**Background**

Fire crews at refineries, tank farms and large warehouses often cannot get close enough to a fire to fight it. They need a remote-controlled tracked firefighting robot with one water cannon. A fire engine feeds it through hoses that the robot drags in. Works and city brigades will order it from a fire-equipment catalogue. We expect to sell about 200 a year.

**Goals**

- Throw 80 L/s at 8 bar, at least 70 m.
- Aim 80 degrees to each side, and from level to 60 degrees up. Hold the aim without power.
- Drag two charged hoses, each 60 m long and pulling 1.75 kN, at 4.5 km/h for 30 minutes.
- Drop both hoses by remote control within 5 seconds, even under pressure.
- Carry 300 kg, also up a 25 degree ramp. Mount a 150 mm kerb.
- Offer a towing point for 5 kN.
- Show the crew the view ahead and behind from at least 1.5 m above ground, and report dangerous gases.

**Constraints**

- Hoses: two 80 mm lay-flat fire hoses. The supply may reach 14 bar.
- Mass: 600 kg at most, without load.
- Size for transport: 950 mm wide, 1,800 mm long with the hose connections, and 1,450 mm high with antennas.
- Heat: 30 minutes in radiation of 10 kW/m² while water flows.
- Enclosure: IP65.
- Cost: no more than EUR 45,000 to make, at this volume.
- Processes and suppliers are open.

The designer's answer:

## What water and hoses demand

A jet of 80 kg/s at about 40 m/s pushes back with 3.2 kN, or 3.1 kN after losses. At 14 bar I allow 5.6 kN (3.2 × 14/8). The hoses pull 3.5 kN. With 300 kg aboard a 520 kg robot, a 25 degree ramp takes 820 × 9.81 × sin 25° = 3.4 kN. The tracks must therefore pull about 3.5 kN continuously, plus rolling resistance.

## A jet that can tip its carrier

The jet's line crosses the tilt axis 630 mm above ground, so a level jet tips with 3.1 × 0.63 = 1.95 kN m. The end road wheels stand 767 mm apart. I estimate the mass centre only about 260 mm ahead of the rear ones, so the righting moment is 5.1 × 0.26 = 1.33 kN m. A level jet at 8 bar would tip the robot over.

To keep tipping below 80 % of righting, ballast over the front wheels would bring the robot to about 670 kg, over the limit. Rear wheels 220 mm further back would run into the sprockets. I choose a guard in the controller. It reads water pressure, monitor angles and hull lean, and raises the jet when needed. I estimate a lowest angle of 26 degrees at 8 bar and 40 at 14, and no restriction up to 3.5 bar. The hoses' pull and weight are not in these figures and raise the angles.

The rearmost struts take the recoil, so their springs have 150 N/mm; the others have 46.

## Two tracks, one axle line

The sprockets share an axis. Two 262 mm motors end to end would need 524 mm, and the hull is 494 mm wide inside. The motors therefore lie lengthwise, ahead of right-angle 30:1 reducers.

Each 3 kW motor gives 9.55 N m, so a sprocket gets 9.55 × 30 × 0.94 = 270 N m. At the track's cord radius of 137.5 mm that is 1.96 kN a side, 3.9 kN in all. The reducer is rated at 300 N m. At 100 rpm the robot does 5.2 km/h. Two taper roller bearings carry each output shaft, and 20 N m motor brakes hold 4.4 kN per track.

Each side has four sprung arms of 20 mm S355 plate on a 12 mm side frame. The front idler's centre is 278 mm up, well above a kerb. Wheels, idlers and rollers are turned aluminium with bonded rubber tyres.

## Bringing the jet back over the pan axis

If the tilt swivel started at the pan axis, its length and the outlet elbow would put the jet 157 mm to one side. The recoil would then twist the pan drive with 3.1 × 157 = 487 N m. I lead the water out to the right and round a loop, so the jet passes 9 mm from the axis and the torque falls to 28 N m. The tilt drive sees mainly the nozzle's weight, about 40 N m for some 16 kg at 0.25 m.

Both axes use the same swivel cartridge. An 8 N m gear motor drives a worm and a 48-tooth wheel, for 8 × 48 × 0.4 = 154 N m. A spur drive would need a brake; a single-start worm with a lead angle of 4.8 degrees should hold by itself. The wheel is plain helical, cut with a standard hob, which serves the cost aim. It touches the worm almost at a point, so both are hardened steel. At 14 bar the water pushes each swivel apart with 9 kN (1.4 MPa on a 90 mm seal), which a crossed roller bearing takes.

The nozzle's ring gap is 2,350 mm². At 40 m/s and a flow coefficient of 0.85 it passes 80 L/s. A 500 N push rod slides the sleeve between jet and fog.

## Hoses that let go under load

Each hose ends in a spigot held by a bronze claw. At 8 bar, drag and water thrust load the claw with about 5 kN. Rubbing on two faces at a friction of 0.2, it needs 2 kN to lift; the actuator gives 2.5 kN. At 14 bar it needs 3 kN, within the 3.5 kN peak. A cylindrical spigot could jam under a slanting pull, so it has a 7:24 cone. A flap shuts an inlet that has no hose.

## Eyes at 1.5 m, roof at 1.45 m

A fixed post with its lens at 1.5 m already breaks the height limit. A telescopic column lifts the head by 500 mm instead. Its screw gives 500 N for roughly 10 kg. The head holds a front camera on 1 N m servos, a rear camera and a gas sensor.

## Shapes for 200 a year

This volume does not repay dies. Hull, cover, frames and arms are laser-cut steel, bent and welded where needed. Round pieces are turned. The loop turns a 90 mm pipe at a radius of 98 mm, too tight for ordinary tube bending, and the two inlets join in a fork, so manifold, waterway and elbow are sand cast in A356 round cores. Their walls are about 7 mm; in the manifold's 86 mm bore, hoop stress at 14 bar is 1.4 × 43/7 = 8.6 MPa. The fork, where the bores merge, is stressed more and has yet to be calculated. The feed pipe is welded stainless tube, 90 × 3.

Motors, reducers, struts, tracks, bearings, actuators, cameras, radios and battery are bought.

## Heat, water and wiring

A sprayer on the waterway has twenty 2 mm jets, about 1.7 L/s at 8 bar. They wet the robot and put an umbrella of water round it. Cover and service lid close on foam squeezed from 6 to 4 mm, with spacers that stop the screws crushing it.

The 64 V, 73.5 Ah battery feeds the drives through a 160 A fuse and a contactor; a converter supplies 24 V. Five leads follow the monitor. They rise from roof sockets in loops long enough for both ends of pan and tilt. The head's cable hangs in a sheet case beside the column.

## Assembly and service

The hull is welded first. Running gear, drives and tracks follow, then battery and electrics. The cover comes with feed pipe and pan swivel in place; nozzle, inlets and mast go on last. Control board, radios and service plug are reached under the lid. The battery is not: changing it means lifting the whole cover and taking out the tray of electrics, so it is charged in place.

## Verdict on the brief

- **80 L/s at 8 bar:** to be tested. Water runs at 17.6 m/s in the 76 mm bore, and the fire engine must make up that loss.
- **70 m reach:** to be tested.
- **Aim:** 90 degrees each way is met. Tilt runs from -10 (-5 beyond 15 degrees of pan) to 70 degrees, but level is missed at 8 bar, where 26 degrees is the lowest, and more with the hoses' load. To shoot lower, the robot must slacken the hoses and stand on feet. With the hoses' weight, these must be at least (1.95 + 0.26)/(0.8 × 5.1) - 0.26 = 0.28 m behind the rear wheels. Still open are their reach sideways and their grip, which must be 3.1/5.1 = 0.61.
- **Holding without power:** to be tested under vibration.
- **Hose drag:** missed, and grip is to be tested. The motors' rated pull leaves 0.4 kN for rolling, and the ground must give a grip of 3.5/5.1 = 0.69, which wet ground may not. With level inlets the hoses pull 395 mm above ground: 3.5 × 0.395 = 1.38 kN m, more than the righting moment, so the front lifts. I estimate that 40 kg of hose hang 0.66 m behind the rear wheels and add 0.26 kN m. The hose ends may therefore lie no higher than (0.8 × 1.33 - 0.26)/3.5 = 0.23 m. A lower manifold would run into the towing hook, and at a bend of more than 30 degrees the inlet's barrel would leave the edge of the neck's ball. So the inlets are long, and reach 362 mm beyond the bend. They are turned down to drag hoses and level for the ramp. In the lock hole nearest to straight down, 10 degrees off, the hose ends lie at 395 - 362 × sin 30° × cos 10° = 217 mm; with 282 mm they would lie at 256. Pull and weight then tip with 3.5 × 0.217 + 0.26 = 1.02 kN m, of 1.06 allowed. So thin a margin isn't proof on estimates: mass centre and hanging hose weight must be measured before release. The drag is still missed, because without a main valve charged hoses feed the jet, and its recoil comes on top. The guard must count the hoses' pull and weight; nothing measures the pull, so how the guard learns it has to be worked out.
- **4.5 km/h:** met at the motors' rated pull, 5.2.
- **30 minutes:** to be tested. Two motors at 52 A and 11 A for the 24 V side would use the battery's full rated charge in 38 minutes.
- **Hose release in 5 s:** 7 mm at 2 mm/s takes 3.5 s; to be tested under load.
- **300 kg and ramp:** the drives' rated pull leaves 0.5 kN for rolling. The level roof ahead of its ridge is only about 100 mm deep before the pan base, so bulky loads need a rack; to be tested. The robot must have one, with lashing points; its place between mast and monitor and tipping on the ramp have to be worked out.
- **Kerb and 5 kN tow:** to be tested, the kerb also with the inlets turned down, as the hose ends sink when the nose rises.
- **View:** met on the robot, 1,683 mm ahead and 1,681 behind. Play in the guides lets the raised head sway by about 3 mm.
- **Gas readings:** met on the robot, for methane, carbon monoxide, hydrogen sulphide and oxygen.
- **Mass:** 520 kg estimated; to be weighed. Feet, rack, main valve and explosion protection come on top, and may add 80 kg at most.
- **Size:** met without feet and rack, which must fold into what is left. Width is 844 mm and height 1,310 with antennas. Length is at most about 1,745, with an inlet turned straight back and the nozzle near level with its sleeve forward.
- **14 bar, heat and IP65:** to be tested.
- **Cost:** not costed; the sum must be set against the EUR 45,000 before release. Cut sheet, sand castings, bought drives and one swivel design for two axes serve it.

Three limits remain. The crew's remote control, with its receivers and screen, is not designed yet. When the data radio has heard nothing from it for 0.5 s, the control board must stop the tracks and let the motor brakes close; at 1.4 m/s the robot has by then gone 0.7 m. This radio-loss stop still has to be programmed. The robot has no main water valve, so the fire engine must shut the water off. If the guard fails, that comes too late: a main valve must close by itself, with the sprayer fed ahead of it. It also lets the robot drag hoses without recoil. Shutting off 80 L/s before the robot tips sends a surge back into the hoses; whether they and the inlets bear it must be checked. The foam-sealed hull is not a flameproof enclosure, although many outside units are, so the robot must stay out of explosive gas. Refineries can hold such gas, so the hull needs a purge with overpressure, and every outside unit explosion protection; mass and cost are open.

Not yet in the model that follows, and all holding up release:

- **Against injury:** guard, radio-loss stop, main valve, explosion protection.
- **For the goals:** feet, rack, remote control.

design.py (build123d, millimetres) builds the pieces and their assembly, and ends with product, the parts list, where each made piece names the folder of its shop programs. Its other words: bodies: what moves as one, the first standing still; joins: how the copies of a body hold; joints: a tree, each at 0 in the pose drawn; stops: copies that meet at the end of a range; loops: pins that close a linkage; couples: gears, screws, belts and cables; springs: their two ends; cables: drawn only; order: each copy with the way it comes from, and how far; show: about six seconds of the product at work; carries: the load of its use; yearly: how many are made in a year; spec: the ratings, loads, sizes and flows of such a product; drives: what moves each axis; tools: tool points with their payload. Part 1 of 4:

FILE: design.py
"""Tracked firefighting and reconnaissance robot, 80 L/s. x to its right, y forward from the sprocket axis, z up."""
import math
from collections import defaultdict

from build123d import *


# ---- Hull
HULL_X, SIDE_T, SHELL_T, DECK_T = 255, 8, 6, 10  # half width
INNER_X = HULL_X - SIDE_T
BELLY_Z, DECK_Z, TAIL_Y, HULL_R = 118, 320, -86, 54
NOSE_Y = 1000
END_LONG = 64  # of the rolled tail and nose plates
FLOOR_Z = BELLY_Z + SHELL_T
HATCH_X, HATCH_Y = 195, (30, 890)
COVER_SCREWS = [(s * 237, y) for s in (-1, 1) for y in (-4, 66, 165, 265, 365, 500, 640, 780, 918)] + [(x, y) for x in (-110, 110) for y in (-6, 918)]
FRAME_SCREWS = [(135, 165), (135, 285), (465, 285), (690, 165), (915, 280), (972, 262)]
FRAME_DOWELS, DOWEL_SLOT = [(135, 225), (880, 280)], 4  # the front one lies in a slot
FRAME_ROW = [(215 + 50 * k, 325) for k in (0, 2, 3, 4, 7, 8)]
BAR_T, BAR_Y, DRAIN_AT = 12, (530, 870), (0, 450)  # battery bars and breather drain
BATTERY, BATTERY_Y, BATTERY_SCREW_X = (370, 411, 172), BAR_Y[0] + 12, 168  # its size and its rear face
BATTERY_SCREWS = [(s * BATTERY_SCREW_X, y) for s in (-1, 1) for y in BAR_Y]
FUSE_AT, FUSE = (125, 805), (50, 96, 60)  # the service plug stands on the battery, under the lid
DRIVER_X, DRIVER_Y, DRIVER = 46, 275, (84, 190, 58)
TRAY_Z, TRAY_T, TRAY_Y = DECK_Z + 15, 3, (170, 570)
TRAY_MOUNTS = [(x, y) for x in (-176, 176) for y in (185, 412)]
TRAY_UNITS = {"Converter": ((125, 290), (100, 150, 42)), "Contactor": ((125, 420), (56, 76, 58)),
              "Converter breaker": ((165, 510), (22, 64, 34)), "Charging breaker": ((-165, 300), (22, 64, 34))}  # place and size
SHELF_Y, RADIO, RADIOS = 688, (56, 100, 28), {"Video radio": (-60, 719), "Data radio": (60, 719)}  # they lie across the robot
BOARD, BOARD_AT, BOARD_LIFT = (120, 240, 1.6), (-41, 811), 10
BOARD_HOLES = [(x, y) for x in (-55, 55) for y in (-115, 0, 115)]
BOARD_PLUGS = {name: (x, 17 * k - 102) for x, names in (
    (-46, ("left lamp", "right lamp", "valve", "spotlight", "pressure", None, None, "head", "nozzle camera", "video radio", "data radio")),
    (44, ("supply", "stop", "left brake", "right brake", "contactor", "left driver", None, "right driver", "left release", "right release", "pattern", "mast")),
    (-18, (*[None] * 12, "tilt")), (18, (*[None] * 12, "pan"))) for k, name in enumerate(names) if name}
SWITCH_AT, SOCKET_AT, HOOK_Z, HOOK_PIN_Y = (41, 210), (117, 210), 210, -106
CLEVIS_LONG, CLEVIS_WEB, HOOK_SWING = 50, 15, 140

# ---- Raised cover
COVER_T, COVER_X = 6, 220
GASKET_T, GASKET_GAP = 6, 4  # closed-cell foam, free and squeezed
COVER_Z = DECK_Z + GASKET_GAP + COVER_T
ROOF_Z, EAVE_Z, COVER_Y, RIDGE_Y = 462, 390, (8, 904), 390
ROOF_LINE = [(COVER_Y[0], COVER_Z), (COVER_Y[0], EAVE_Z), (RIDGE_Y, ROOF_Z), (720, ROOF_Z), (COVER_Y[1], EAVE_Z), (COVER_Y[1], COVER_Z)]
ROOF_SLOPE = math.atan2(ROOF_Z - EAVE_Z, RIDGE_Y - COVER_Y[0])
TUNNEL_X, TUNNEL_Y, PEDESTAL_Y, MAST_DECK_T = 70, (-8, 340), 82, 8
ANTENNA_X, ANTENNA_Y, ANTENNA_Z = 170, 40, 410
LAMP_X, LAMP_Z, REAR_GLAND_X, REAR_GLAND_Z = 160, 362, 98, 366
ROOF_SOCKETS = [(x, y) for y in (515, 541) for x in (-106, -132, -158)]  # in the sector that neither nozzle nor waterway sweeps
SOCKET_H = 14  # thread of a bulkhead socket
LID, LID_OPENING = (388, 180), (330, 136)  # over the board and the service plug
LID_SCREWS = [(x, y) for x in (-180, -60, 60, 180) for y in (-79, 79)] + [(-180, 0), (180, 0)]

# ---- Running gear
TRACK_X, TRACK_W, TRACK_LINKS = 347, 150, 40
BELT_T, LUG_H, HORN_H, CORD_DEPTH = 16, 12, 18, 9.5
SPROCKET_Z, SPROCKET_R, SPROCKET_TEETH, SPROCKET_T, RIM_T = 212, 128, 12, 15, 3
WHEEL_R, IDLER_R, ROLLER_R, TYRE_T = 62, 70, 42.5, 5
WHEEL_Z = LUG_H + BELT_T + WHEEL_R
WHEEL_IN, WHEEL_OUT, CAP_AT, CAP_T = 27, 67, 68, 4  # from the track's middle
IDLER, IDLER_TRAVEL, TENSION_LUG_AT = (1036, 278), (-24, 12), 70  # drawn right back, the idler lets the track's horns over the wheels
IDLER_SCREWS = [(24, -27), (24, 27)]  # on the side that the track's pull would lift
IDLER_BEARING, ROLLER_BEARING = (35, 62, 14), (25, 52, 15)  # the inboard ones, 6007 and 6205
ROLLERS = [(318, 373), (588, 373)]
FRAME_T = 12
FRAME_X = HULL_X + FRAME_T
STUB_FOOT = FRAME_X - TRACK_X
STATION_PITCH, ARM_T, LUG_REACH, LUG_T, POST_T, TENSION_LUG_T = 226, 20, 88, 6, 15, 12
STRUT_LONG, STRUT_STROKE, STRUT_TOP_Z, SPRING_SEATS = 145, 24, 297, (36, 122)
SPRING, REAR_SPRING, SPRING_COILS = (48, 6.5), (50, 8.5), 6  # outside and wire diameter; the rearmost struts bear the recoil
# each station: pivot (y, z), y of the wheel, y of the strut's top pin, the strut's lean; three arms trail and the front one leads
STATIONS = [((295 + k * STATION_PITCH, 219), 173 + k * STATION_PITCH, 178 + k * STATION_PITCH, 3) for k in range(3)]
STATIONS.append(((838, 183), 940, STATIONS[2][2] + 2 * LUG_REACH, 57))
STUBS = [station[0] for station in STATIONS] + ROLLERS
WHEEL_CAP_D, WHEEL_CAP_PCD, PIVOT_CAP_PCD, PIVOT_CAP_AT, DISH_RIM, DISH_DEPTH = 66, 53, 68, 35, 7, 9
HOUSING_PCD, MOTOR_PCD, MOTOR_AT, REDUCTION = 110, 145, (130, -90), 30
HUB_SEAT, SPROCKET_KEY, REDUCER_KEY = (66, 118), (12, 8, 45, 91), (10, 8, 90, -70)  # keys: width, height, length, middle

# ---- Waterway
PIPE_Z, PIPE_D, BORE_D = 395, 90, 76
INLET_PLATE_Y, INLET_PLATE_T, PIPE_FLANGE_T = -30, 10, 12
PAD_T, RISER_SOCKET, GAUGE_H, GAUGE_BOSS = 15, 3, 25, (20, 40.5, 58)  # the pressure boss: diameter, from and to
PLATE_SCREWS = [(x, z) for x in (-58, 58) for z in (-56, 56)]
MANIFOLD_PCD, FORK_Y, SPLAY, PORT_AT, CLAPPER_AT = 112, -12, 28, 120, 66
BALL_AT, BALL_R, INLET_BEND, PLUG_AT = 70, 52, 30, 38
SOCKET_R, SOCKET_DEEP, MOUTH_R, MOUTH_DEEP = 42, 35, 43.5, 22.5  # the wider mouth lets the O-ring pass the cross holes uncut
KEEPER, KEEPER_AT, LOCK_AT, LOCK_DEEP, LOCK_TURNS = (8, 7, 63), -18, -7, 4, 4
LOCK_HOLES = range(196, 365, 28)  # degrees round the neck
CLAPPER_T, FACING_T, KNUCKLE_H, PIN_BOSS_H, SEAT_R = 12, 2, 27, 56, 31
CLAPPER_SEAT = CLAPPER_AT * math.cos(math.radians(SPLAY)) + CLAPPER_T / 2 + FACING_T + 0.4
INLET_POSE = {-1: (-38, 30), 1: (18, -26)}  # how far each swivel is rolled, and its collar turned
COLLAR_Z, CLAW_AT, CLAW_LIFT, COLLAR_TOP, MOUTH_RING, CAN_H = (230, 314), 274, 7, 72, 14, 38  # so far out that inlets turned down hold the hose ends low
CONE_FOOT, CONE_MOUTH_R, CONE_TAPER = 256, 47.5, 7 / 24  # a steep taper lets the hose go under a slanting pull
RELEASE_SCREWS = [(x, y) for x in (-25, 25) for y in (-20, 20)]
PILOT_D, PILOT_H, SEAL_GAP, FLANGE_D, FLANGE_T, FLANGE_PCD = 91, 3, 2.4, 120, 12, 105  # the monitor's own flange joint

# ---- Monitor
PAN_Y, PAN_Z, TILT_Z, ELEVATION = 590, 464, 630, 28
LOOP_X, LOOP_R, RISER_R, ELBOW_R, OUTLET_AT = 178, 98, 64, 56, 130
TILT_Y, TILT_X, TILT_MOTOR_RISE = PAN_Y + LOOP_R, LOOP_X - FLANGE_T, 25
SWIVEL_H, HOUSING_Z, HOUSING_R, ROOM_R = 89, (10, 79), 72, 65.2
PAN_RANGE, TILT_RANGE = (-90, 90), (-10, 70)
JET_X = TILT_X - SWIVEL_H - FLANGE_T - ELBOW_R
SWIVEL_EARS = [(x, y) for x in (-68, 68) for y in (-27, 27)]
SWIVEL_BEARINGS, SWIVEL_KEY, THRUST_BEARING, WEEP_Z = (12, 54), (6, 6, 25, 41), (90, 130, 16), 6.5
WHEEL_FOOT = SWIVEL_BEARINGS[0] + 16  # over the lower bearing and the circlip
STOP_R, STOP_AHEAD, STOP_HEAD_R, STOP_LUG_R = 73, 22, 6.5, 78  # the spigot's lug ends its travel on two screw heads, so many degrees from its middle
STOP_ANGLES = [STOP_AHEAD] + [low - high - STOP_AHEAD for low, high in (PAN_RANGE, TILT_RANGE)]
MODULE, WHEEL_TEETH, WHEEL_FACE, LEAD_ANGLE, BACKLASH = 2.5, 48, 16, 4.8, 0.3
WORM_Y, WORM_Z, WORM_BOX, WORM_LONG = -75, 39, 58, 40
WORM_LEAD = math.pi * MODULE / math.cos(math.radians(LEAD_ANGLE))
WHEEL_PITCH_R = WHEEL_TEETH * WORM_LEAD / (2 * math.pi)
WORM_PITCH_R = -WORM_Y - WHEEL_PITCH_R
WORM_SCREWS = [(x, y) for x in (-23.5, 23.5) for y in (-23, 23)]
MOTOR_PLATE_T, WORM_COVER_T, GEAR_MOTOR_PCD, GEAR_MOTOR_LONG = 20, 6, 44, 170
SPRAYER_Z, VALVE_H, SPRAYER_CAP_AT, FLUTES = 682, 72, 110, 8
SKIRT_H, JET_D, SKIRT_JETS, CROWN_JETS = 6, 2, 12, 8  # 1.7 L/s at 8 bar
BRACKET_AT, BRACKET_T, PUSH_ROD_H, SLEEVE_BACK, SLEEVE_STROKE = OUTLET_AT + 10, 4, 64, 385, 25
SPIDER_AT, SPIDER_T, BAFFLE_AT, BAFFLE_T = 254, 15, 424, 20
CAMERA_SHELF, CAMERA_SCREW_AT, LAMP_SHELF, LAMP_SCREW_AT, SHELF_SCREW_X, CAN_OFFSET = 106, 182, -82, 228, 18, 16
GEAR_MOTOR_R, NOZZLE_R, TILT_GLAND_TURN = 28, 52, 90  # the tilt motor's gland points up, out of the camera's way
TIE, TIED_LEAD, MOTOR_TIE_AT, NOZZLE_TIE_AT = (7.9, 0.3), 7, 72, 233  # cable ties: width and thickness, the lead that they hold, and their places

# ---- Mast and head
MAST_X, MAST_Y, HEAD_Z, HEAD_BASE_T = -120, 200, 1133, 6
MAST_STROKE = 500
OUTER_TUBE, INNER_TUBE = (65, 2.5, 470, 1095), (50, 2.5, 488, 1112)  # diameter, wall, from z, to z
TUBE_LEAD_IN, SNOUT_HOLE = 1, (15, 17)  # chamfers that let an O-ring in: on the inner tube, and the gas sensor's hole with its countersink
DUCT, DUCT_Y, DUCT_Z, BRIDGE_Z, BRIDGE_LONG = 40, -68, 505, 528, 48
DUCT_TOP = HEAD_Z - HEAD_BASE_T - 4
DUCT_SCREWS = [(x, DUCT_Y + y) for x in (-28, 28) for y in (-11, 11)]
FOOT_PCD, PLUG_PCD, COLLAR_SCREW_DOWN, FOOT_CHANNEL = 82, 58, 9, (6, 5.5)
FOOT_RELIEF = (10, 11)  # length and depth of the room in which the lift's lead turns up into the foot's bore
FOOT_DRAIN_D, FOOT_DRAIN_AT = 4, 24  # drains and vents the column beside the lift's case, into the foot's channel
HEAD_PLAN = [(52, -92), (115, -12), (56, 100), (-56, 100), (-115, -12), (-52, -92)]
HEAD_H, HEAD_SIDE_H, HEAD_END_H, HEAD_WALL, HEAD_BOSS_R, LENS_Z = 102, 62, 78, 6, 22, 48
HEAD_GASKET_T, HEAD_GAP = 3, 2  # closed-cell foam, free and squeezed
HEAD_SCREWS = [(s * x, y) for s in (-1, 1) for x, y in ((46, -81), (101, -11), (49, 89))]
OPENING, PANE_LAP, HOOD_PANEL = (94, 48), 4, (74, 42, 1)  # the front window; the sunk panels beside the rear one
GIMBAL_Y, GIMBAL_Z, SERVO_H, SERVO_SCREW, YOKE_X, YOKE_T = 56, 50, 22, 24, 42, 4
REAR_CAMERA_Y, GAS_SENSOR_AT, GAS_SENSOR = -43, (66, -10), (30, 64, 36)
CASE_X, CASE_W, CASE_Y, CASE_LONG, CASE_H, CASE_T, CASE_FOOT_T = -200, 54, 100, 134, 621, 2, 6
CASE_FLARE = (500, 18)  # where the front edge starts to lean out, and by how much
CASE_SCREWS = [(9, 12 + 138 * k) for k in range(5)]
CASE_CAP_SCREW, CASE_CABLE, CASE_ENTRY_H = (75, CASE_H - 14), (8, 110), 22
SADDLE_D, SADDLE_AT = 40, (86, 553)
CASE_FOOT_SCREWS = [(0, -9), (0, CASE_LONG + 12)]

PITCH = {3: 0.5, 4: 0.7, 5: 0.8, 6: 1, 8: 1.25, 10: 1.5, 12: 1.75, 16: 2}  # metric coarse threads
CLINCH_HOLE = 5.4  # for a self-clinching nut M4
GASKET_STOPS = {4: (4.3, 7, HEAD_GAP), 6: (6.4, 12, GASKET_GAP), 8: (8.4, 16, GASKET_GAP)}  # spacers in the gaskets' holes: the screws clamp through them
SEALING_WASHERS = {6: (11, 1), 8: (14, 1), 10: (16, 1.5), 12: (18, 1.5), 16: (24, 1.5)}  # bonded seals: outside diameter and thickness
SEAT, JOURNAL, SLIP = -0.006, 0.006, 0.008  # on the radius: M7 and m5 for the ring of a bearing that the load travels round, H7 or g6 for the other
SPOOL_SEAT, SMALL_SPOOL_SEAT = -0.018, -0.015  # P7 over and under 50: the aluminium idlers and rollers keep their grip on the outer rings when hot
UP, DOWN = (Align.CENTER, Align.CENTER, Align.MIN), (Align.CENTER, Align.CENTER, Align.MAX)


# ================================================================ sketches and features
def sin(degrees):
    return math.sin(math.radians(degrees))


def cos(degrees):
    return math.cos(math.radians(degrees))


def bolt_circle(pcd, count, start=0):
    return [(pcd / 2 * cos(start + 360 * k / count), pcd / 2 * sin(start + 360 * k / count)) for k in range(count)]


def outline(points, plane=Plane.XY):
    """A closed sketch through (u, v) or (u, v, corner radius)."""
    corners = [p[:2] for p in points]
    if sum(a[0] * b[1] - a[1] * b[0] for a, b in zip(corners, corners[1:] + corners[:1])) < 0:
        corners.reverse()
    with BuildSketch(plane) as sketch:
        Polygon(*corners, align=None)
        for u, v, radius in (p for p in points if len(p) > 2):
            fillet(sketch.vertices().sort_by_distance((u, v, 0))[0], radius)
    return sketch.sketch


def panel(u0, u1, v0, v1, radius=0, plane=Plane.XY):
    return outline([(u, v, radius)[:3 if radius else 2] for u, v in ((u0, v0), (u1, v0), (u1, v1), (u0, v1))], plane)


def half_section(*points):
    """The sketch of a round piece about z, through (radius, z) or (radius, z, chamfer)."""
    corners = []
    for before, point, after in zip(points[-1:] + points[:-1], points, points[1:] + points[:1]):
        here = Vector(point[:2])
        corners += [here + (Vector(p[:2]) - here).normalized() * point[2] for p in (before, after)] if len(point) > 2 else [here]
    return outline([(c.X, c.Y) for c in corners], Plane.XZ)


def groove(radius, root, z0, z1):
    return (radius, z0), (root, z0), (root, z1), (radius, z1)


def folded(line, thickness, radius, plane=Plane.XY):
    """The section of a bent sheet. The metal lies to the right of the line."""
    points = [Vector(p) for p in line]
    ways = [(b - a).normalized() for a, b in zip(points, points[1:])]
    near, far = [], []
    for point, a, b in zip(points, ways[:1] + ways, ways + ways[-1:]):
        other = point + Vector(a.Y + b.Y, -a.X - b.X) * thickness / (1 + a.dot(b))
        turn = a.cross(b).Z
        radii = [(), ()] if abs(turn) < 1e-9 else [(radius + thickness,), (radius,)][::1 if turn < 0 else -1]
        near.append((point.X, point.Y, *radii[0]))
        far.append((other.X, other.Y, *radii[1]))
    return outline(near + far[::-1], plane)


def holes(plane, points, diameter, depth):
    """Plain holes down from a plane."""
    with Locations(plane), Locations(*points):
        Cylinder(diameter / 2, depth, align=DOWN, mode=Mode.SUBTRACT)


def blind_taps(plane, points, size, depth):
    """Threads down from a plane, with the tap drill three pitches deeper."""
    holes(plane, points, size, depth)
    holes(plane, points, round(size - PITCH[size] + 0.01, 1), depth + 3 * PITCH[size])


def countersinks(plane, points, size, depth):
    """Clearance holes for ISO 10642 screws."""
    holes(plane, points, {4: 4.5, 5: 5.5, 6: 6.6, 8: 9, 12: 13.5}[size], depth)
    with Locations(plane), Locations(*points):
        Cone(size / 2, 1.12 * size, 0.62 * size, align=DOWN, mode=Mode.SUBTRACT)


def keyseat(key, radius, depth, count=1):
    """DIN 6885 seats round a shaft along z, the first on its +x side."""
    with BuildSketch(Plane.YZ.offset(radius - depth)) as seat:
        with Locations((0, key[3])):
            SlotOverall(key[2], key[0], rotation=90)
    for k in range(count):
        extrude(Rot(0, 0, 360 * k / count) * seat.sketch, depth + 1, mode=Mode.SUBTRACT)


def level(z):
    return Plane.XY.offset(z)


def underside(z):
    """Looks down at height z; its v is the piece's -y."""
    return Plane((0, 0, z), (1, 0, 0), (0, 0, -1))


def facing(origin, normal):
    return Plane(origin, z_dir=normal)


def radial(radius, angle, z):
    """Looks out of a round piece."""
    out = Vector(cos(angle), sin(angle), 0)
    return Plane(out * radius + Vector(0, 0, z), (0, 0, 1), out)


def roof_z(y):
    return EAVE_Z + (y - COVER_Y[0]) * math.tan(ROOF_SLOPE)


def on_roof(x, y):
    return Plane((x, y, roof_z(y)), (1, 0, 0), (0, -math.sin(ROOF_SLOPE), math.cos(ROOF_SLOPE)))


def foot_holes(at, size):
    return [(at[0], at[1] + s * (size[1] / 2 - 6)) for s in (-1, 1)]


def on_board(x, y):
    """The board lies across the robot."""
    return BOARD_AT[0] + y, BOARD_AT[1] - x


def strut_foot(station):
    return station[2] + STRUT_LONG * sin(station[3]), STRUT_TOP_Z - STRUT_LONG * cos(station[3])


FRONT_FALL = Vector(0, *ROOF_LINE[4]) - Vector(0, *ROOF_LINE[3])
FRONT_SLOPE = Plane(Vector(0, *ROOF_LINE[3]) + FRONT_FALL / 2, (1, 0, 0), (0, -FRONT_FALL.Z, FRONT_FALL.Y))
MAST_SOCKETS = [(x, MAST_Y + 100) for x in (MAST_X, CASE_X + CASE_CABLE[0])]
RADIO_SCREWS = [(x + v, y) for x, y in RADIOS.values() for _, v in foot_holes((0, 0), RADIO)]
TRAY_SCREWS = [p for unit in TRAY_UNITS.values() for p in foot_holes(*unit)]
CENTRE, FLANGE_SCREWS = [(0, 0)], bolt_circle(FLANGE_PCD, 12, 15)  # 14 bar and its recoil put 3.6 kN on the worst screw
BASE_SCREWS = bolt_circle(FLANGE_PCD, 12, 5)
STOP_SCREWS = [(STOP_R * cos(a), STOP_R * sin(a)) for a in STOP_ANGLES]
SERVO_EARS = [(SERVO_SCREW * cos(a), SERVO_SCREW * sin(a)) for a in (150, 210)]


# ================================================================ hull
def make_hull_side():
    with BuildPart() as side:
        extrude(panel(TAIL_Y, NOSE_Y, BELLY_Z, DECK_Z, HULL_R), SIDE_T)
        top = level(SIDE_T)
        holes(top, [(0, SPROCKET_Z)], 90, SIDE_T)  # seat of the output housing
        holes(top, [(u, SPROCKET_Z + v) for u, v in bolt_circle(HOUSING_PCD, 4, 45)], 11, SIDE_T)
        holes(top, FRAME_SCREWS, 13.5, SIDE_T)
        holes(top, FRAME_DOWELS, 9.97, SIDE_T)
    return side.part


def rolled_end():
    return folded([(END_LONG, BELLY_Z), (0, BELLY_Z), (0, DECK_Z), (END_LONG, DECK_Z)], SHELL_T, HULL_R - SHELL_T, Plane.YZ)


def make_tail_plate():
    with BuildPart() as tail:
        extrude(rolled_end(), INNER_X, both=True)
        holes(Plane.XZ, [SWITCH_AT], 22.5, SHELL_T)
        holes(Plane.XZ, [SOCKET_AT], 44.4, SHELL_T)
    return tail.part


def make_nose_plate():
    with BuildPart() as nose:
        extrude(rolled_end(), INNER_X, both=True)
    return nose.part


def make_belly_plate():
    with BuildPart() as belly:
        extrude(panel(-INNER_X, INNER_X, TAIL_Y + END_LONG, NOSE_Y - END_LONG), SHELL_T)
        holes(level(SHELL_T), [DRAIN_AT], 16, SHELL_T)  # M16 x 1.5
    return belly.part


def make_deck():
    with BuildPart() as deck:
        extrude(panel(-INNER_X, INNER_X, TAIL_Y + END_LONG, NOSE_Y - END_LONG), DECK_T)
        extrude(panel(-HATCH_X, HATCH_X, *HATCH_Y, 10), DECK_T, mode=Mode.SUBTRACT)
        with BuildSketch():  # tongues that carry the tray
            with Locations(*[(math.copysign(HATCH_X - 5, x), y) for x, y in TRAY_MOUNTS]):
                SlotOverall(56, 28)
        extrude(amount=DECK_T)
        holes(level(DECK_T), COVER_SCREWS, 8, DECK_T)
        holes(level(DECK_T), TRAY_MOUNTS, 6, DECK_T)
    return deck.part


def make_battery_bar():
    with BuildPart() as bar:
        extrude(panel(-200, 200, -25, 25, 3), BAR_T)
        holes(level(BAR_T), bolt_circle(2 * BATTERY_SCREW_X, 2), 8, BAR_T)
    return bar.part


def make_driver_pad():
    with BuildPart() as pad:  # leads the drivers' heat into the belly
        extrude(panel(-92, 92, -105, 105, 5), BAR_T)
        holes(level(BAR_T), [p for s in (-1, 1) for p in foot_holes((s * DRIVER_X, 0), DRIVER)], 4, BAR_T)
    return pad.part


def make_tray():
    with BuildPart() as tray:
        extrude(folded([(TRAY_Y[0] - 12, -20), (TRAY_Y[0] - 12, TRAY_T), (TRAY_Y[1] + 12, TRAY_T), (TRAY_Y[1] + 12, -20)], TRAY_T, 4, Plane.YZ), 190, both=True)
        top = level(TRAY_T)
        holes(top, TRAY_MOUNTS, 6.6, TRAY_T)
        holes(top, TRAY_SCREWS, CLINCH_HOLE, TRAY_T)
        extrude(panel(-145, 62, 200, 500, 15), TRAY_T, mode=Mode.SUBTRACT)  # cable way
    return tray.part


def make_control_board():
    with BuildPart() as board:
        Box(*BOARD, align=UP)
        holes(level(BOARD[2]), BOARD_HOLES, 3.2, BOARD[2])
    return board.part


def hook_shoulder():
    """Stops the clevis short of the tail switch."""
    flank = [(x, (x * sin(HOOK_SWING) - 14) / cos(HOOK_SWING)) for x in (24, 8)]
    return outline([(8, TAIL_Y - HOOK_PIN_Y), (20, TAIL_Y - HOOK_PIN_Y), *flank])


def make_hook_block():
    foot, corner = TAIL_Y - HOOK_PIN_Y, hook_shoulder().vertices().sort_by(Axis.X)[-1]
    with BuildPart() as block:
        extrude(outline([(-14, foot), (-14, -14, 5), (14, -14, 5), (corner.X, corner.Y), (20, foot)]), 23.4, both=True)
        extrude(hook_shoulder(), 30, both=True)
        holes(level(30), CENTRE, 12.2, 60)
        holes(Plane.XZ.offset(14), CENTRE, 8, 10)  # for the screw that keeps the pin
    return block.part


def clevis_plan():
    with BuildSketch() as plan:
        Circle(14)
        Rectangle(CLEVIS_LONG, 28, align=(Align.MAX, Align.CENTER))
    return plan.sketch


def make_hook_clevis():
    throat = CLEVIS_WEB - CLEVIS_LONG
    half = [(throat, 24, 7), (15, 24), (15, 30), (-CLEVIS_LONG, 30, 14)]
    with BuildPart() as clevis:
        extrude(outline(half + [(x, -z, *radius) for x, z, *radius in half[::-1]], Plane.XZ), 14, both=True)
        extrude(clevis_plan(), 30, both=True, mode=Mode.INTERSECT)
        holes(level(30), CENTRE, 12.2, 60)
        holes(Plane.YZ.offset(throat), CENTRE, 12.5, CLEVIS_WEB)
    return clevis.part


def make_hook_pin():
    with BuildPart() as pin:  # thread M10
        revolve(half_section((0, -44), (5, -44, 0.9), (5, -31.9), (4, -31.9), (4, -30.3), (6, -30.3, 0.3), (6, 30.3), (9, 30.3), (9, 36, 1), (0, 36)), Axis.Z)
    return pin.part


def make_socket_boss():
    with BuildPart() as boss:  # thread M48 x 1.5 for the cap, with an O-ring in its relief; M30 x 1.5 for the socket
        revolve(half_section((15, -6), (22, -6, 0.5), (22, 0), (42, 0), (42, 8, 2), (22.2, 8), (22.2, 12), (24, 12), (24, 24, 1), (18, 24), (18, 8), (15, 8)), Axis.Z)
    return boss.part


def make_socket_cap():
    with BuildPart() as cap:
        revolve(half_section((24.6, 8, 0.6), (29, 8, 0.5), (29, 33, 2), (4, 33), (4, 39, 1), (0, 39), (0, 27), (24.5, 27), (24.5, 23), (24, 23), (24, 12), (24.6, 12)), Axis.Z)
    return cap.part


def make_rating_plate():
    with BuildPart() as plate:
        extrude(panel(-33, 33, -19, 19, 2), 1)
    return plate.part


def make_switch_plate():
    with BuildPart() as plate:
        extrude(panel(-20, 20, -7, 7, 2), 1)
    return plate.part


# ================================================================ raised cover
def cover_frame(thickness, opening, hole):
    with BuildPart() as frame:
        extrude(panel(-250, 250, -20, 932, 8), thickness)
        extrude(opening, thickness, mode=Mode.SUBTRACT)
        holes(level(thickness), COVER_SCREWS, hole, thickness)
    return frame.part


def make_cover_flange():
    with BuildPart() as flange:  # its fore part is the shelf of the board and the radios
        add(cover_frame(COVER_T, panel(-205, 205, COVER_Y[0] + 14, SHELF_Y, 10), 9))
        holes(level(COVER_T), [on_board(*p) for p in BOARD_HOLES], 3, COVER_T)
        holes(level(COVER_T), RADIO_SCREWS, 4, COVER_T)
        with BuildSketch():
            with Locations(FUSE_AT):
                RectangleRounded(FUSE[0] + 14, FUSE[1] - 6, 6)
        extrude(amount=COVER_T, mode=Mode.SUBTRACT)
    return flange.part


def make_cover_gasket():
    return cover_frame(GASKET_T, panel(-212, 212, COVER_Y[0] + 12, COVER_Y[1] - 12, 10), GASKET_STOPS[8][1] + 0.5)  # squeezed to GASKET_GAP


def lid_plate(thickness, hole):
    with BuildPart() as plate:
        with BuildSketch():
            RectangleRounded(*LID, 10)
        extrude(amount=thickness)
        holes(level(thickness), LID_SCREWS, hole, thickness)
    return plate.part


def lid_opening(plane):
    with BuildSketch(plane) as opening:
        RectangleRounded(*LID_OPENING, 6)
    extrude(opening.sketch, COVER_T, both=True, mode=Mode.SUBTRACT)


def make_service_lid():
    return lid_plate(COVER_T, 6.6)


def make_lid_gasket():
    with BuildPart() as gasket:  # squeezed to GASKET_GAP
        add(lid_plate(GASKET_T, GASKET_STOPS[6][1] + 0.5))
        lid_opening(Plane.XY)
    return gasket.part


def make_cover_side():
    with BuildPart() as side:
        extrude(outline([ROOF_LINE[0], *[(*p, 8 + COVER_T) for p in ROOF_LINE[1:-1]], ROOF_LINE[-1]]), COVER_T)
    return side.part


def make_cover_roof():
    with BuildPart() as roof:
        extrude(folded(ROOF_LINE, COVER_T, 8, Plane.YZ), COVER_X - COVER_T, both=True)
        extrude(panel(-TUNNEL_X, TUNNEL_X, -400, 0, plane=on_roof(0, TUNNEL_Y[1])), 100, both=True, mode=Mode.SUBTRACT)
        extrude(panel(-54, 54, -22, 22, 10, on_roof(-154, MAST_SOCKETS[0][1])), -COVER_T, mode=Mode.SUBTRACT)  # cable way to the mast
        lid_opening(FRONT_SLOPE)
        holes(FRONT_SLOPE, LID_SCREWS, 6, COVER_T)
        for s in (-1, 1):
            holes(on_roof(s * ANTENNA_X, ANTENNA_Y), CENTRE, 10, COVER_T)
            holes(Plane.XZ.offset(-COVER_Y[0]), [(s * LAMP_X, LAMP_Z)], 16.5, COVER_T)
            holes(Plane.XZ.offset(-COVER_Y[0]), [(s * REAR_GLAND_X, REAR_GLAND_Z)], 16, COVER_T)  # M16 x 1.5
        holes(level(ROOF_Z), [(0, PAN_Y)], 186.4, COVER_T)
        holes(level(ROOF_Z), ROOF_SOCKETS, 16.3, COVER_T)
    return roof.part


def make_tunnel_wall():
    rear, front, wall, top = *TUNNEL_Y, COVER_Y[0] + COVER_T + 4, ROOF_Z - MAST_DECK_T
    with BuildPart() as side:
        extrude(outline([(rear, COVER_Z), (wall, COVER_Z), (wall, roof_z(wall) - 12, 5), (front, roof_z(front) - 12), (front, top), (rear, top)]), COVER_T)
    return side.part


def make_pedestal_side():
    rear, front, top = PEDESTAL_Y + COVER_T, TUNNEL_Y[1], ROOF_Z - MAST_DECK_T
    with BuildPart() as side:  # it ends level with the tunnel's walls, where the mast deck's weld shuts the hull
        extrude(outline([(rear, roof_z(rear)), (front, roof_z(front)), (front, top), (rear, top)]), COVER_T)
    return side.part


def make_pedestal_back():
    with BuildPart() as back:
        extrude(panel(-COVER_X, -TUNNEL_X, roof_z(PEDESTAL_Y + COVER_T), ROOF_Z - MAST_DECK_T), COVER_T)
    return back.part


def make_mast_deck():
    front, left = TUNNEL_Y[1] + 7, CASE_X - 30
    with BuildPart() as deck:
        extrude(outline([(-TUNNEL_X, TUNNEL_Y[0]), (TUNNEL_X, TUNNEL_Y[0]), (TUNNEL_X, front), (left, front, 5), (left, PEDESTAL_Y, 5), (-TUNNEL_X, PEDESTAL_Y)]), MAST_DECK_T)
        top = level(MAST_DECK_T)
        holes(top, MAST_SOCKETS, 16.3, MAST_DECK_T)
        holes(top, [(MAST_X + x, MAST_Y + y) for x, y in bolt_circle(FOOT_PCD, 4, 45)], 6, MAST_DECK_T)
        holes(top, [(CASE_X + x, CASE_Y + y) for x, y in CASE_FOOT_SCREWS], 5, MAST_DECK_T)
    return deck.part


def make_antenna_boss():
    with BuildPart() as boss:
        Cylinder(20, 30, align=DOWN)
        split(bisect_by=Plane((0, 0, roof_z(ANTENNA_Y) - ANTENNA_Z), z_dir=on_roof(0, 0).z_dir))
        holes(level(0), CENTRE, 16, 30)  # M16 x 1.5
    return boss.part


def make_pipe_flange(thickness=PIPE_FLANGE_T):
    with BuildPart() as flange:  # faced after welding
        extrude(panel(-TUNNEL_X, TUNNEL_X, COVER_Z - PIPE_Z, ROOF_Z - PIPE_Z), thickness)
        holes(level(thickness), CENTRE, 82, thickness)
        holes(level(thickness), PLATE_SCREWS, 8, thickness)
    return flange.part


def mitred_pipe(length):
    with BuildPart() as pipe:
        revolve(half_section((PIPE_D / 2 - 3, -PIPE_D), (PIPE_D / 2, -PIPE_D), (PIPE_D / 2, length), (PIPE_D / 2 - 3, length)), Axis.Z)
        split(bisect_by=facing((0, 0, 0), (-1, 0, 1)))
    return pipe.part


def make_feed_pipe():
    return mitred_pipe(PAN_Y - TUNNEL_Y[0])


def make_riser_pipe():
    with BuildPart() as riser:  # it stands in the pad's socket, and is welded through the pad's bore
        add(mitred_pipe(PAN_Z - PAD_T + RISER_SOCKET - PIPE_Z))
        holes(facing((-PIPE_D / 2, 0, GAUGE_H), (-1, 0, 0)), CENTRE, GAUGE_BOSS[0], 8)
    return riser.part


def make_pressure_boss():
    d, start, end = GAUGE_BOSS
    with BuildPart() as boss:
        Cylinder(d / 2, end - start, align=DOWN)
        holes(level(0), CENTRE, 12, end - start)  # M12 x 1.5
    return boss.part


def make_monitor_pad():
    seat, bore, socket = -PILOT_H - SEAL_GAP, PIPE_D / 2 - 3, PIPE_D / 2 + 0.2
    with BuildPart() as pad:
        revolve(half_section((socket, -PAD_T), (93, -PAD_T, 1), (93, 0, 1), (PILOT_D / 2, 0, 0.5), (PILOT_D / 2, seat), (bore, seat), (bore, RISER_SOCKET - PAD_T),
                             (socket, RISER_SOCKET - PAD_T)), Axis.Z)
        holes(level(0), SWIVEL_EARS, 9, PAD_T)
        blind_taps(level(0), BASE_SCREWS, 5, 9)
    return pad.part


# ================================================================ running gear
def dowel_slot():
    """It points at the rear dowel, and takes up what the hull shrinks in welding."""
    rear, front = map(Vector, FRAME_DOWELS)
    with BuildSketch() as slot:
        SlotCenterPoint(front, front + (front - rear).normalized() * DOWEL_SLOT / 2, 10.06)
    return slot.sketch


def make_right_side_frame():
    posts = [p for y, z in ROLLERS[::-1] for p in ((y + 55, 338, 10), (y + 30, z + 33, 20), (y - 30, z + 33, 20), (y - 55, 338, 10))]
    nose = [(IDLER[0] + y, IDLER[1] + z, radius) for y, z, radius in ((-50, -48, 30), (52, -48, 20), (TENSION_LUG_AT + 9, -30, 3), (TENSION_LUG_AT + 9, 30, 3), (52, 48, 20))]
    with BuildPart() as frame:
        extrude(outline([(110, 140, 15), (880, 140, 30), *nose, (780, 338, 30), *posts, (110, 338, 15)]), FRAME_T)
        for y0, y1 in ((165, 255), (335, 480), (562, 665)):
            extrude(panel(y0, y1, 165, 255, 15), FRAME_T, mode=Mode.SUBTRACT)
        holes(level(FRAME_T), STUBS, 30, 3)  # pilots of the stub axles
        countersinks(underside(0), [(y, -z) for y, z in STUBS], 12, FRAME_T)
        for points, width, depth in ((CENTRE, 13.5, FRAME_T), (CENTRE, 30.2, 3), (IDLER_SCREWS, 12, FRAME_T)):  # the idler's slide
            with BuildSketch(level(FRAME_T)):
                with Locations((IDLER[0] + sum(IDLER_TRAVEL) / 2, IDLER[1])), Locations(*points):
                    SlotCenterToCenter(IDLER_TRAVEL[1] - IDLER_TRAVEL[0], width)
            extrude(amount=-depth, mode=Mode.SUBTRACT)
        holes(level(FRAME_T), FRAME_SCREWS, 12, FRAME_T)
        holes(level(FRAME_T), FRAME_ROW, 8, FRAME_T)
        holes(level(FRAME_T), FRAME_DOWELS[:1], 10.03, FRAME_T)
        extrude(dowel_slot(), FRAME_T, mode=Mode.SUBTRACT)
    return frame.part


def make_left_side_frame():
    with BuildPart() as frame:
        mirror(make_right_side_frame(), level(FRAME_T / 2))
    return frame.part


def make_strut_post():
    with BuildPart() as post:
        extrude(outline([(STUB_FOOT, -30), (24, -30, 3), (24, 36, 3), (STUB_FOOT, 36)]), POST_T / 2, both=True)
    return post.part


def make_strut_lug():
    with BuildPart() as lug:
        extrude(outline([(-15, -15, 8), (30, -15), (LUG_REACH - POST_T / 2, -22), (LUG_REACH - POST_T / 2, 22), (30, 15), (-15, 15, 8)]), LUG_T / 2, both=True)
        holes(level(LUG_T / 2), CENTRE, 10.2, LUG_T)
    return lug.part


def make_strut_pin():
    with BuildPart() as pin:  # groove for a DIN 471 circlip 10 x 1
        revolve(half_section((0, -21.5), (5, -21.5, 0.6), *groove(5, 4.8, -18.6, -17.5), (5, 16.5), (8, 16.5), (8, 20.5, 1), (0, 20.5)), Axis.Z)
    return pin.part


def make_tension_lug():
    with BuildPart() as lug:
        extrude(outline([(0, -28), (40, -20, 5), (40, 20, 5), (0, 28)]), TENSION_LUG_T / 2, both=True)
        holes(level(TENSION_LUG_T / 2), [(15, 0)], 13.5, TENSION_LUG_T)
    return lug.part


def make_tension_block():
    with BuildPart() as block:
        extrude(panel(-12, 45, -40, 40), 30)
        holes(level(30), CENTRE, 13.5, 30)
        holes(level(30), IDLER_SCREWS, 11, 30)
        holes(Plane.YZ.offset(45), [(0, 15)], 12, 45)
    return block.part


def make_pivot_stub():
    with BuildPart() as stub:  # grooves for an O-ring and a DIN 471 circlip 30 x 1.5
        revolve(half_section((0, STUB_FOOT - 2.5), (14.98, STUB_FOOT - 2.5, 0.5), (14.98, STUB_FOOT), (24.4, STUB_FOOT, 0.5), *groove(24.4, 22.2, -43, -39), (24.4, -35, 0.5),
                             (14.97, -35), *groove(14.97, 14.3, 28.2, 29.8), (14.97, 33, 1), (0, 33)), Axis.Z)
        blind_taps(underside(STUB_FOOT - 2.5), CENTRE, 12, 25)
    return stub.part


def make_pivot_hub():
    with BuildPart() as hub:  # its inboard lip runs on the stub's O-ring
        revolve(half_section((19, -31, 0.5), (24.6, -31), (24.6, -45, 1), (33.5, -45, 1), (33.5, -12), (34.04, -10), (34.04, ARM_T / 2), (41, ARM_T / 2, 0.5),
                             (41, PIVOT_CAP_AT, 0.5), (25, PIVOT_CAP_AT, 0.5), (25, 24), (19, 24, 0.5)), Axis.Z)
        blind_taps(level(PIVOT_CAP_AT), bolt_circle(PIVOT_CAP_PCD, 4), 4, 10)
    return hub.part


def arm_eyes(station):
    """The wheel and the strut's foot, seen from the pivot."""
    pivot = Vector(station[0])
    return Vector(station[1], WHEEL_Z) - pivot, Vector(strut_foot(station)) - pivot


def swing_arm(station):
    wheel, lug = arm_eyes(station)
    root = wheel * (lug.dot(wheel) / wheel.dot(wheel))
    with BuildPart() as arm:
        with BuildSketch() as plate:
            Circle(44)
            SlotCenterPoint(wheel / 2, wheel, 40)
            SlotCenterPoint((root + lug) / 2, lug, 26)
            with Locations(wheel):
                Circle(32)
            corners = [v for v in plate.vertices() if abs((Vector(v) - lug).length - 13) > 0.01]
            fillet(corners, 5)
        extrude(amount=ARM_T / 2, both=True)
        for at, diameter in ((Vector(), 68), (wheel, 52), (lug, 10.2)):
            holes(level(ARM_T / 2), [at], diameter, ARM_T)
    return arm.part


def make_trailing_arm():
    return swing_arm(STATIONS[0])


def make_leading_arm():
    return swing_arm(STATIONS[3])


def make_wheel_hub():
    with BuildPart() as hub:  # seats for two bearings 6004
        revolve(half_section((21 + SLIP, -25, 0.5), (25.7, -25, 0.5), (25.7, -12), (26.03, -10), (26.03, ARM_T / 2), (29, ARM_T / 2), (29, 25, 0.5), (21 + SLIP, 25, 0.5),
                             (21 + SLIP, 13), (18.5, 13), (18.5, -13), (21 + SLIP, -13)), Axis.Z)
    return hub.part


def make_wheel_axle():
    with BuildPart() as axle:
        revolve(half_section((0, -45), (10 + JOURNAL, -45, 0.8), *groove(10 + JOURNAL, 12, -13, 13), (10 + JOURNAL, 45, 0.8), (0, 45)), Axis.Z)
        for end in (level(45), underside(-45)):
            blind_taps(end, CENTRE, 8, 16)
    return axle.part


def dish(plane, radius):
    """The ring-shaped hollow between a wheel's hub and rim."""
    with BuildSketch(plane) as ring:
        Circle(radius - TYRE_T - DISH_RIM)
        Circle(WHEEL_CAP_D / 2, mode=Mode.SUBTRACT)
    extrude(ring.sketch, -DISH_DEPTH, mode=Mode.SUBTRACT)


def make_wheel_disc():
    rim = WHEEL_R - TYRE_T
    with BuildPart() as disc:
        revolve(half_section((9.98, 25, 0.5), (13, 25), (13, WHEEL_IN), (rim, WHEEL_IN, 1), (rim, WHEEL_OUT, 1), (WHEEL_CAP_D / 2, WHEEL_OUT), (WHEEL_CAP_D / 2, CAP_AT), (9, CAP_AT),
                             (9, 58), (4.5, 58), (4.5, 46), (9.98, 46)), Axis.Z)
        dish(level(WHEEL_OUT), WHEEL_R)
        blind_taps(level(CAP_AT), bolt_circle(WHEEL_CAP_PCD, 4), 4, 10)
    return disc.part


def spool_section(radius, waist, inboard):
    """Two rims that straddle the track's horns, on a large bearing inboard and a 6004 outboard."""
    rim, seat, floor = radius - TYRE_T, inboard[1] / 2, inboard[2] - WHEEL_OUT
    return half_section((seat + SPOOL_SEAT, -WHEEL_OUT, 0.5), (rim, -WHEEL_OUT, 1), *groove(rim, waist, -WHEEL_IN, WHEEL_IN), (rim, WHEEL_OUT, 1), (WHEEL_CAP_D / 2, WHEEL_OUT), (WHEEL_CAP_D / 2, CAP_AT),
                        (21 + SMALL_SPOOL_SEAT, CAP_AT, 0.5), (21 + SMALL_SPOOL_SEAT, 46), (18, 46), (18, floor + 2), (seat - 3, floor + 2), (seat - 3, floor), (seat + SPOOL_SEAT, floor))


def make_idler():
    with BuildPart() as idler:
        revolve(spool_section(IDLER_R, 44, IDLER_BEARING), Axis.Z)
        dish(level(WHEEL_OUT), IDLER_R)
        blind_taps(level(CAP_AT), bolt_circle(WHEEL_CAP_PCD, 4), 4, 10)
    return idler.part


def make_top_roller():
    with BuildPart() as roller:
        revolve(spool_section(ROLLER_R, 22.5, ROLLER_BEARING), Axis.Z)
        blind_taps(level(CAP_AT), bolt_circle(WHEEL_CAP_PCD, 4), 4, 10)
    return roller.part


def spool_stub(flange, inboard):
    journal, end = inboard[0] / 2, inboard[2] + 1 - WHEEL_OUT
    with BuildPart() as stub:  # groove for a DIN 471 circlip 20 x 1.2
        revolve(half_section((0, STUB_FOOT - 2.5), (14.98, STUB_FOOT - 2.5, 0.5), (14.98, STUB_FOOT), (flange, STUB_FOOT, 0.5), (flange, -69, 1), (journal + 3, -69), (journal + 3, -WHEEL_OUT),
                             (journal - SLIP, -WHEEL_OUT), (journal - SLIP, end), (journal - 0.5, end + 2), (journal - 0.5, 45), (10 - SLIP, 45), *groove(10 - SLIP, 9.5, 58, 59.3),
                             (10 - SLIP, 63, 0.8), (0, 63)), Axis.Z)
        blind_taps(underside(STUB_FOOT - 2.5), CENTRE, 12, 25)
    return stub.part


def make_roller_stub():
    return spool_stub(27, ROLLER_BEARING)


def make_idler_stub():
    with BuildPart() as stub:  # its three screws keep the flange shut against the 520 N m of a stalled track
        add(spool_stub(44, IDLER_BEARING))
        holes(level(-69), IDLER_SCREWS, 10, -69 - STUB_FOOT)
    return stub.part


def tyre(radius):
    with BuildPart() as band:  # bonded to its rim
        revolve(half_section((radius - TYRE_T + 0.03, -18.5), (radius, -18.5, 1.5), (radius, 18.5, 1.5), (radius - TYRE_T + 0.03, 18.5)), Axis.Z)
    return band.part


def make_wheel_tyre():
    return tyre(WHEEL_R)


def make_idler_tyre():
    return tyre(IDLER_R)


def make_roller_tyre():
    return tyre(ROLLER_R)


def screwed_cap(diameter, pcd):
    with BuildPart() as cap:
        Cylinder(diameter / 2, CAP_T, align=UP)
        countersinks(level(CAP_T), bolt_circle(pcd, 4), 4, CAP_T)
    return cap.part


def make_wheel_cap():
    return screwed_cap(WHEEL_CAP_D, WHEEL_CAP_PCD)


def make_pivot_cap():
    return screwed_cap(86, PIVOT_CAP_PCD)


def make_output_housing():
    with BuildPart() as housing:  # seats for two bearings 32008, a seal 50 x 72 x 8 and an O-ring outside the screws
        pilot = SIDE_T - 1.5  # short of the reducer, so that the screws clamp the hull
        revolve(half_section((34 + SEAT, -pilot, 0.5), (44.97, -pilot, 1), (44.97, 0), (63, 0), (63, SEAL_GAP), (68, SEAL_GAP, 0.5), (68, 12, 1), (44, 12),
                             (44, 64, 1), (36, 64, 0.8), (36, 55), (34 + SEAT, 55, 0.5), *groove(34 + SEAT, 30.5, 32, 12)), Axis.Z)
        holes(level(12), bolt_circle(HOUSING_PCD, 4, 45), 11, 12)
    return housing.part


def make_output_shaft():
    with BuildPart() as shaft:  # thread M40 x 1.5 for the bearing nut
        end = HUB_SEAT[1] - 1
        revolve(half_section((0, -120), (17.49, -120, 1), (17.49, -19), (20 + JOURNAL, -19, 1), *groove(20 + JOURNAL, 18.8, -8, -4), (20 + JOURNAL, 51), (25, 51),
                             (25, HUB_SEAT[0], 1.2), (20.015, HUB_SEAT[0]), (20.015, end, 1), (0, end)), Axis.Z)
        keyseat(SPROCKET_KEY, 20, 5, count=2)
        keyseat(REDUCER_KEY, 17.5, 5)
        blind_taps(level(end), CENTRE, 16, 30)
    return shaft.part


def make_sprocket_hub():
    shoulder = TRACK_X - HULL_X - SPROCKET_T / 2
    with BuildPart() as hub:
        revolve(half_section((20, HUB_SEAT[0], 1), (37, HUB_SEAT[0], 1), (37, shoulder), (31, shoulder), (31, HUB_SEAT[1], 1.5), (20, HUB_SEAT[1], 0.5)), Axis.Z)
        extrude(panel(-23.3, 23.3, -6, 6), HUB_SEAT[1], mode=Mode.SUBTRACT)  # two keyways to DIN 6885
    return hub.part


def make_sprocket():
    with BuildPart() as sprocket:
        tooth = outline([(SPROCKET_R - 8, -19), (SPROCKET_R + 13, -8, 6), (SPROCKET_R + 13, 8, 6), (SPROCKET_R - 8, 19)])
        window = outline([(48, 0, 8), (104, -36, 8), (104, 36, 8)])
        with BuildSketch():
            Circle(SPROCKET_R)
            with PolarLocations(0, SPROCKET_TEETH):
                add(tooth)
            with PolarLocations(0, 5):
                add(window, mode=Mode.SUBTRACT)
            Circle(31.2, mode=Mode.SUBTRACT)
        extrude(amount=SPROCKET_T / 2, both=True)
    return sprocket.part


def make_sprocket_rim():
    with BuildPart() as rim:  # one on each face, between the track's horns
        Cylinder(SPROCKET_R - 2, RIM_T, align=UP)
        holes(level(RIM_T), CENTRE, 2 * (SPROCKET_R - 19), RIM_T)
    return rim.part


def make_end_washer():
    with BuildPart() as washer:
        Cylinder(25, 5, align=UP)
        holes(level(5), CENTRE, 17, 5)
    return washer.part


# ================================================================ hose inlets
def port(side, along=PORT_AT):
    """A plane across one branch of the manifold: z outward, y up."""
    way = Vector(side * sin(SPLAY), -cos(SPLAY), 0)
    return Plane(Vector(0, FORK_Y, 0) + way * along, Vector(0, 0, 1).cross(way), way)


def round_body(plane, *points):
    with BuildPart(mode=Mode.PRIVATE) as body:
        revolve(half_section(*points), Axis.Z)
    return plane.location * body.part


def manifold_outside():
    pilot = SEAL_GAP - INLET_PLATE_T
    with BuildPart() as body:
        for s in (-1, 1):
            add(round_body(port(s, 0), (0, 8), (43, 8), (47, 30), (47, 70), (52, 82), (52, PORT_AT), (0, PORT_AT)))
        add(round_body(Plane.XZ, (0, pilot), (PILOT_D / 2 - 0.1, pilot), (PILOT_D / 2 - 0.1, 0), (65, 0), (65, 11), (52, 12), (50, 15), (50, 62), (43, 88), (20, 98), (0, 99)))
        with Locations((0, FORK_Y - CLAPPER_AT, 0)):  # boss of the clapper's pin
            Cone(14, 12, PIN_BOSS_H, align=UP)
            Cone(12, 14, PIN_BOSS_H, align=DOWN)
        with Locations(*[key.origin for s in (-1, 1) for key in keeper_keys(s)]):
            Cone(9, 8, KEEPER[2] / 2, align=UP)
            Cone(8, 9, KEEPER[2] / 2, align=DOWN)
    return body.part


def manifold_passage(past=0):
    with BuildPart() as room:
        add(round_body(Plane.XZ, (0, -10 - past), (40.5, -10 - past), (40.5, 8), (43, 20), (43, 56), (36, 90), (0, 90)))
        for s in (-1, 1):
            add(round_body(port(s, 0), (0, 10), (35, 10), (40, 34), (40, 90), (0, 90)))
        for s in (-1, 1):
            split(bisect_by=port(s, CLAPPER_SEAT), keep=Keep.BOTTOM)
        for s in (-1, 1):
            add(round_body(port(s, 0), (0, CLAPPER_SEAT - 5), (SEAT_R, CLAPPER_SEAT - 5), (SEAT_R, PORT_AT + past), (0, PORT_AT + past)))
    return room.part

def keeper_keys(side):
    """Two upright keys that lie half in the socket's wall and half in the neck's groove: 50 MPa at 14 bar and full hose drag."""
    section = port(side, PORT_AT + KEEPER_AT)
    return [Plane(section.from_local_coords((e * SOCKET_R, 0)), section.x_dir, (0, 0, 1)) for e in (-1, 1)]


def keeper_hole(key):
    with BuildSketch(key) as hole:
        Rectangle(KEEPER[0] - 0.04, KEEPER[1] - 0.04)
    return hole.sketch


def make_manifold():
    with BuildPart() as manifold:
        add(manifold_outside())
        add(manifold_passage(), mode=Mode.SUBTRACT)
        for s in (-1, 1):
            add(round_body(port(s), (0, 0), (MOUTH_R, 0), (MOUTH_R, -MOUTH_DEEP), (SOCKET_R, -MOUTH_DEEP, 1.2), (SOCKET_R, -SOCKET_DEEP), (0, -SOCKET_DEEP)), mode=Mode.SUBTRACT)
            holes(level(0), [port(s, PORT_AT + LOCK_AT).origin], 8, BALL_R + 1)
            for key in keeper_keys(s):
                extrude(keeper_hole(key), BALL_R, both=True, mode=Mode.SUBTRACT)
        holes(Plane.XZ.offset(13), bolt_circle(MANIFOLD_PCD, 6, 30), 6, 13)
        for diameter, depth in ((10, 14), (8.5, 26), (6.1, PIN_BOSS_H + 48)):  # for the clapper's pin and its plug
            holes(underside(-PIN_BOSS_H), [(0, CLAPPER_AT - FORK_Y)], diameter, depth)
    return manifold.part


def make_clapper():
    with BuildPart() as clapper:  # swings over to shut an inlet that has no hose
        with BuildSketch() as flap:
            Circle(37)
            with Locations((-18.5, 0)):
                Rectangle(37, 2 * KNUCKLE_H)
            fillet([v for v in flap.vertices() if -30 < v.X < -10], 8)
        extrude(amount=CLAPPER_T / 2, both=True)
        chamfer(clapper.faces().sort_by(Axis.X)[0].edges().filter_by(Axis.Y), 3.5)
        holes(Plane.XZ.offset(40), [(-CLAPPER_AT * sin(SPLAY), 0)], 7, 80)  # with play to lie flat on its seat
    return clapper.part


def make_clapper_facing():
    with BuildPart() as disc:  # its flat passes the seats' corner behind the pin
        Cylinder(SEAT_R + 5, FACING_T, align=UP)
        split(bisect_by=Plane.YZ.offset(-SEAT_R - 2.5))
    return disc.part


def make_clapper_pin():
    with BuildPart() as pin:
        revolve(half_section((0, 12 - PIN_BOSS_H), (3, 12 - PIN_BOSS_H, 0.6), (3, 47.8, 0.6), (0, 47.8)), Axis.Z)
    return pin.part


def make_clapper_spacer():
    with BuildPart() as spacer:  # carries the clapper level with the seats
        revolve(half_section(*groove(3.05, 4.2, 12 - PIN_BOSS_H, -KNUCKLE_H - 0.1)), Axis.Z)
    return spacer.part


def make_inlet_plate():
    with BuildPart() as plate:
        extrude(panel(-TUNNEL_X, TUNNEL_X, -67, 67, 3), INLET_PLATE_T)
        holes(level(INLET_PLATE_T), CENTRE, PILOT_D + 0.2, INLET_PLATE_T)
        holes(level(INLET_PLATE_T), PLATE_SCREWS, 9, INLET_PLATE_T)
        countersinks(level(INLET_PLATE_T), bolt_circle(MANIFOLD_PCD, 6, 30), 6, INLET_PLATE_T)
    return plate.part


def make_swivel_ring():
    with BuildPart() as ring:
        Cylinder(56, 8, align=UP)
        holes(level(8), CENTRE, 2 * MOUTH_R + 0.4, 8)
    return ring.part


NECK_PLUGS = {"Vent plug": Plane((0, 46, PLUG_AT), (0, 0, 1), (0, 1, 0)), "Drain plug": Plane((46, 0, PLUG_AT), (0, 0, 1), (1, 0, 0))}


def make_inlet_neck():
    nose, land = SOCKET_R - 0.1, MOUTH_R - 0.1
    with BuildPart() as neck:
        revolve(half_section((0, 1 - SOCKET_DEEP), (nose, 1 - SOCKET_DEEP, 1), *groove(nose, 39.6, -30, -26), *groove(nose, 37.7, KEEPER_AT - 3.6, KEEPER_AT + 3.6), (nose, -13),
                             (land, -13, 0.5), (land, 8.1), (58, 8.1, 1), (58, 22, 3), (48, 22), (48, BALL_AT), (0, BALL_AT)), Axis.Z)
        for angle in LOCK_HOLES:  # the lock screw enters one of them
            add(round_body(radial(land, angle, LOCK_AT), (0, 0), (4.1, 0), (4.1, -LOCK_DEEP), (0, -LOCK_DEEP - 2.5)), mode=Mode.SUBTRACT)
        with Locations((0, 0, BALL_AT)):
            Sphere(BALL_R)
        holes(level(BALL_AT + BALL_R), CENTRE, 66, 160)
        split(bisect_by=level(BALL_AT + 39), keep=Keep.BOTTOM)
        for seat in NECK_PLUGS.values():
            holes(seat.offset(5), CENTRE, 25, 5)
            holes(seat, CENTRE, 12, 15)
    return neck.part


SPANNER_HOLES = [radial(54.5, angle, 94) for angle in (45, 225)]


def make_inlet_barrel():
    z = COLLAR_Z[0]
    with BuildPart() as barrel:  # its cone sits on the neck's ball; thread M85 x 2 for the collar, with an O-ring in its relief
        revolve(half_section((50.8, 12), (53, 12), *groove(53, 52, 58, 60), (53, 84), (54.5, 84, 0.5), *groove(54.5, 53.5, 104, 106), (54.5, 124, 2), (48, 124), (48, z), (41.2, z), (41.2, z + 4),
                             (42.5, z + 4), (42.5, z + 18, 1.2), (33, z + 18), (33, 120), (47, 88), (47, 23.7)), Axis.Z)
        for seat in SPANNER_HOLES:
            add(round_body(seat, (0, 0), (3, 0), (3, -4), (0, -5.8)), mode=Mode.SUBTRACT)
    return barrel.part


def collar_section():
    with BuildSketch(level(COLLAR_Z[0])) as section:
        Circle(58)
        with Locations((0, 0)):
            RectangleRounded(132, 18, 2)
        with Locations((0, -33)):
            RectangleRounded(18, 66, 2)
        with Locations((0, COLLAR_TOP / 2)):
            RectangleRounded(64, COLLAR_TOP, 2)
    return section.sketch


COLLAR_PAD = Plane((0, COLLAR_TOP, CLAW_AT), (1, 0, 0), (0, 1, 0))
COLLAR_NOTCHES = bolt_circle(114, 2)


def cone_r(z):
    return CONE_MOUTH_R - (COLLAR_Z[1] - z) * CONE_TAPER / 2
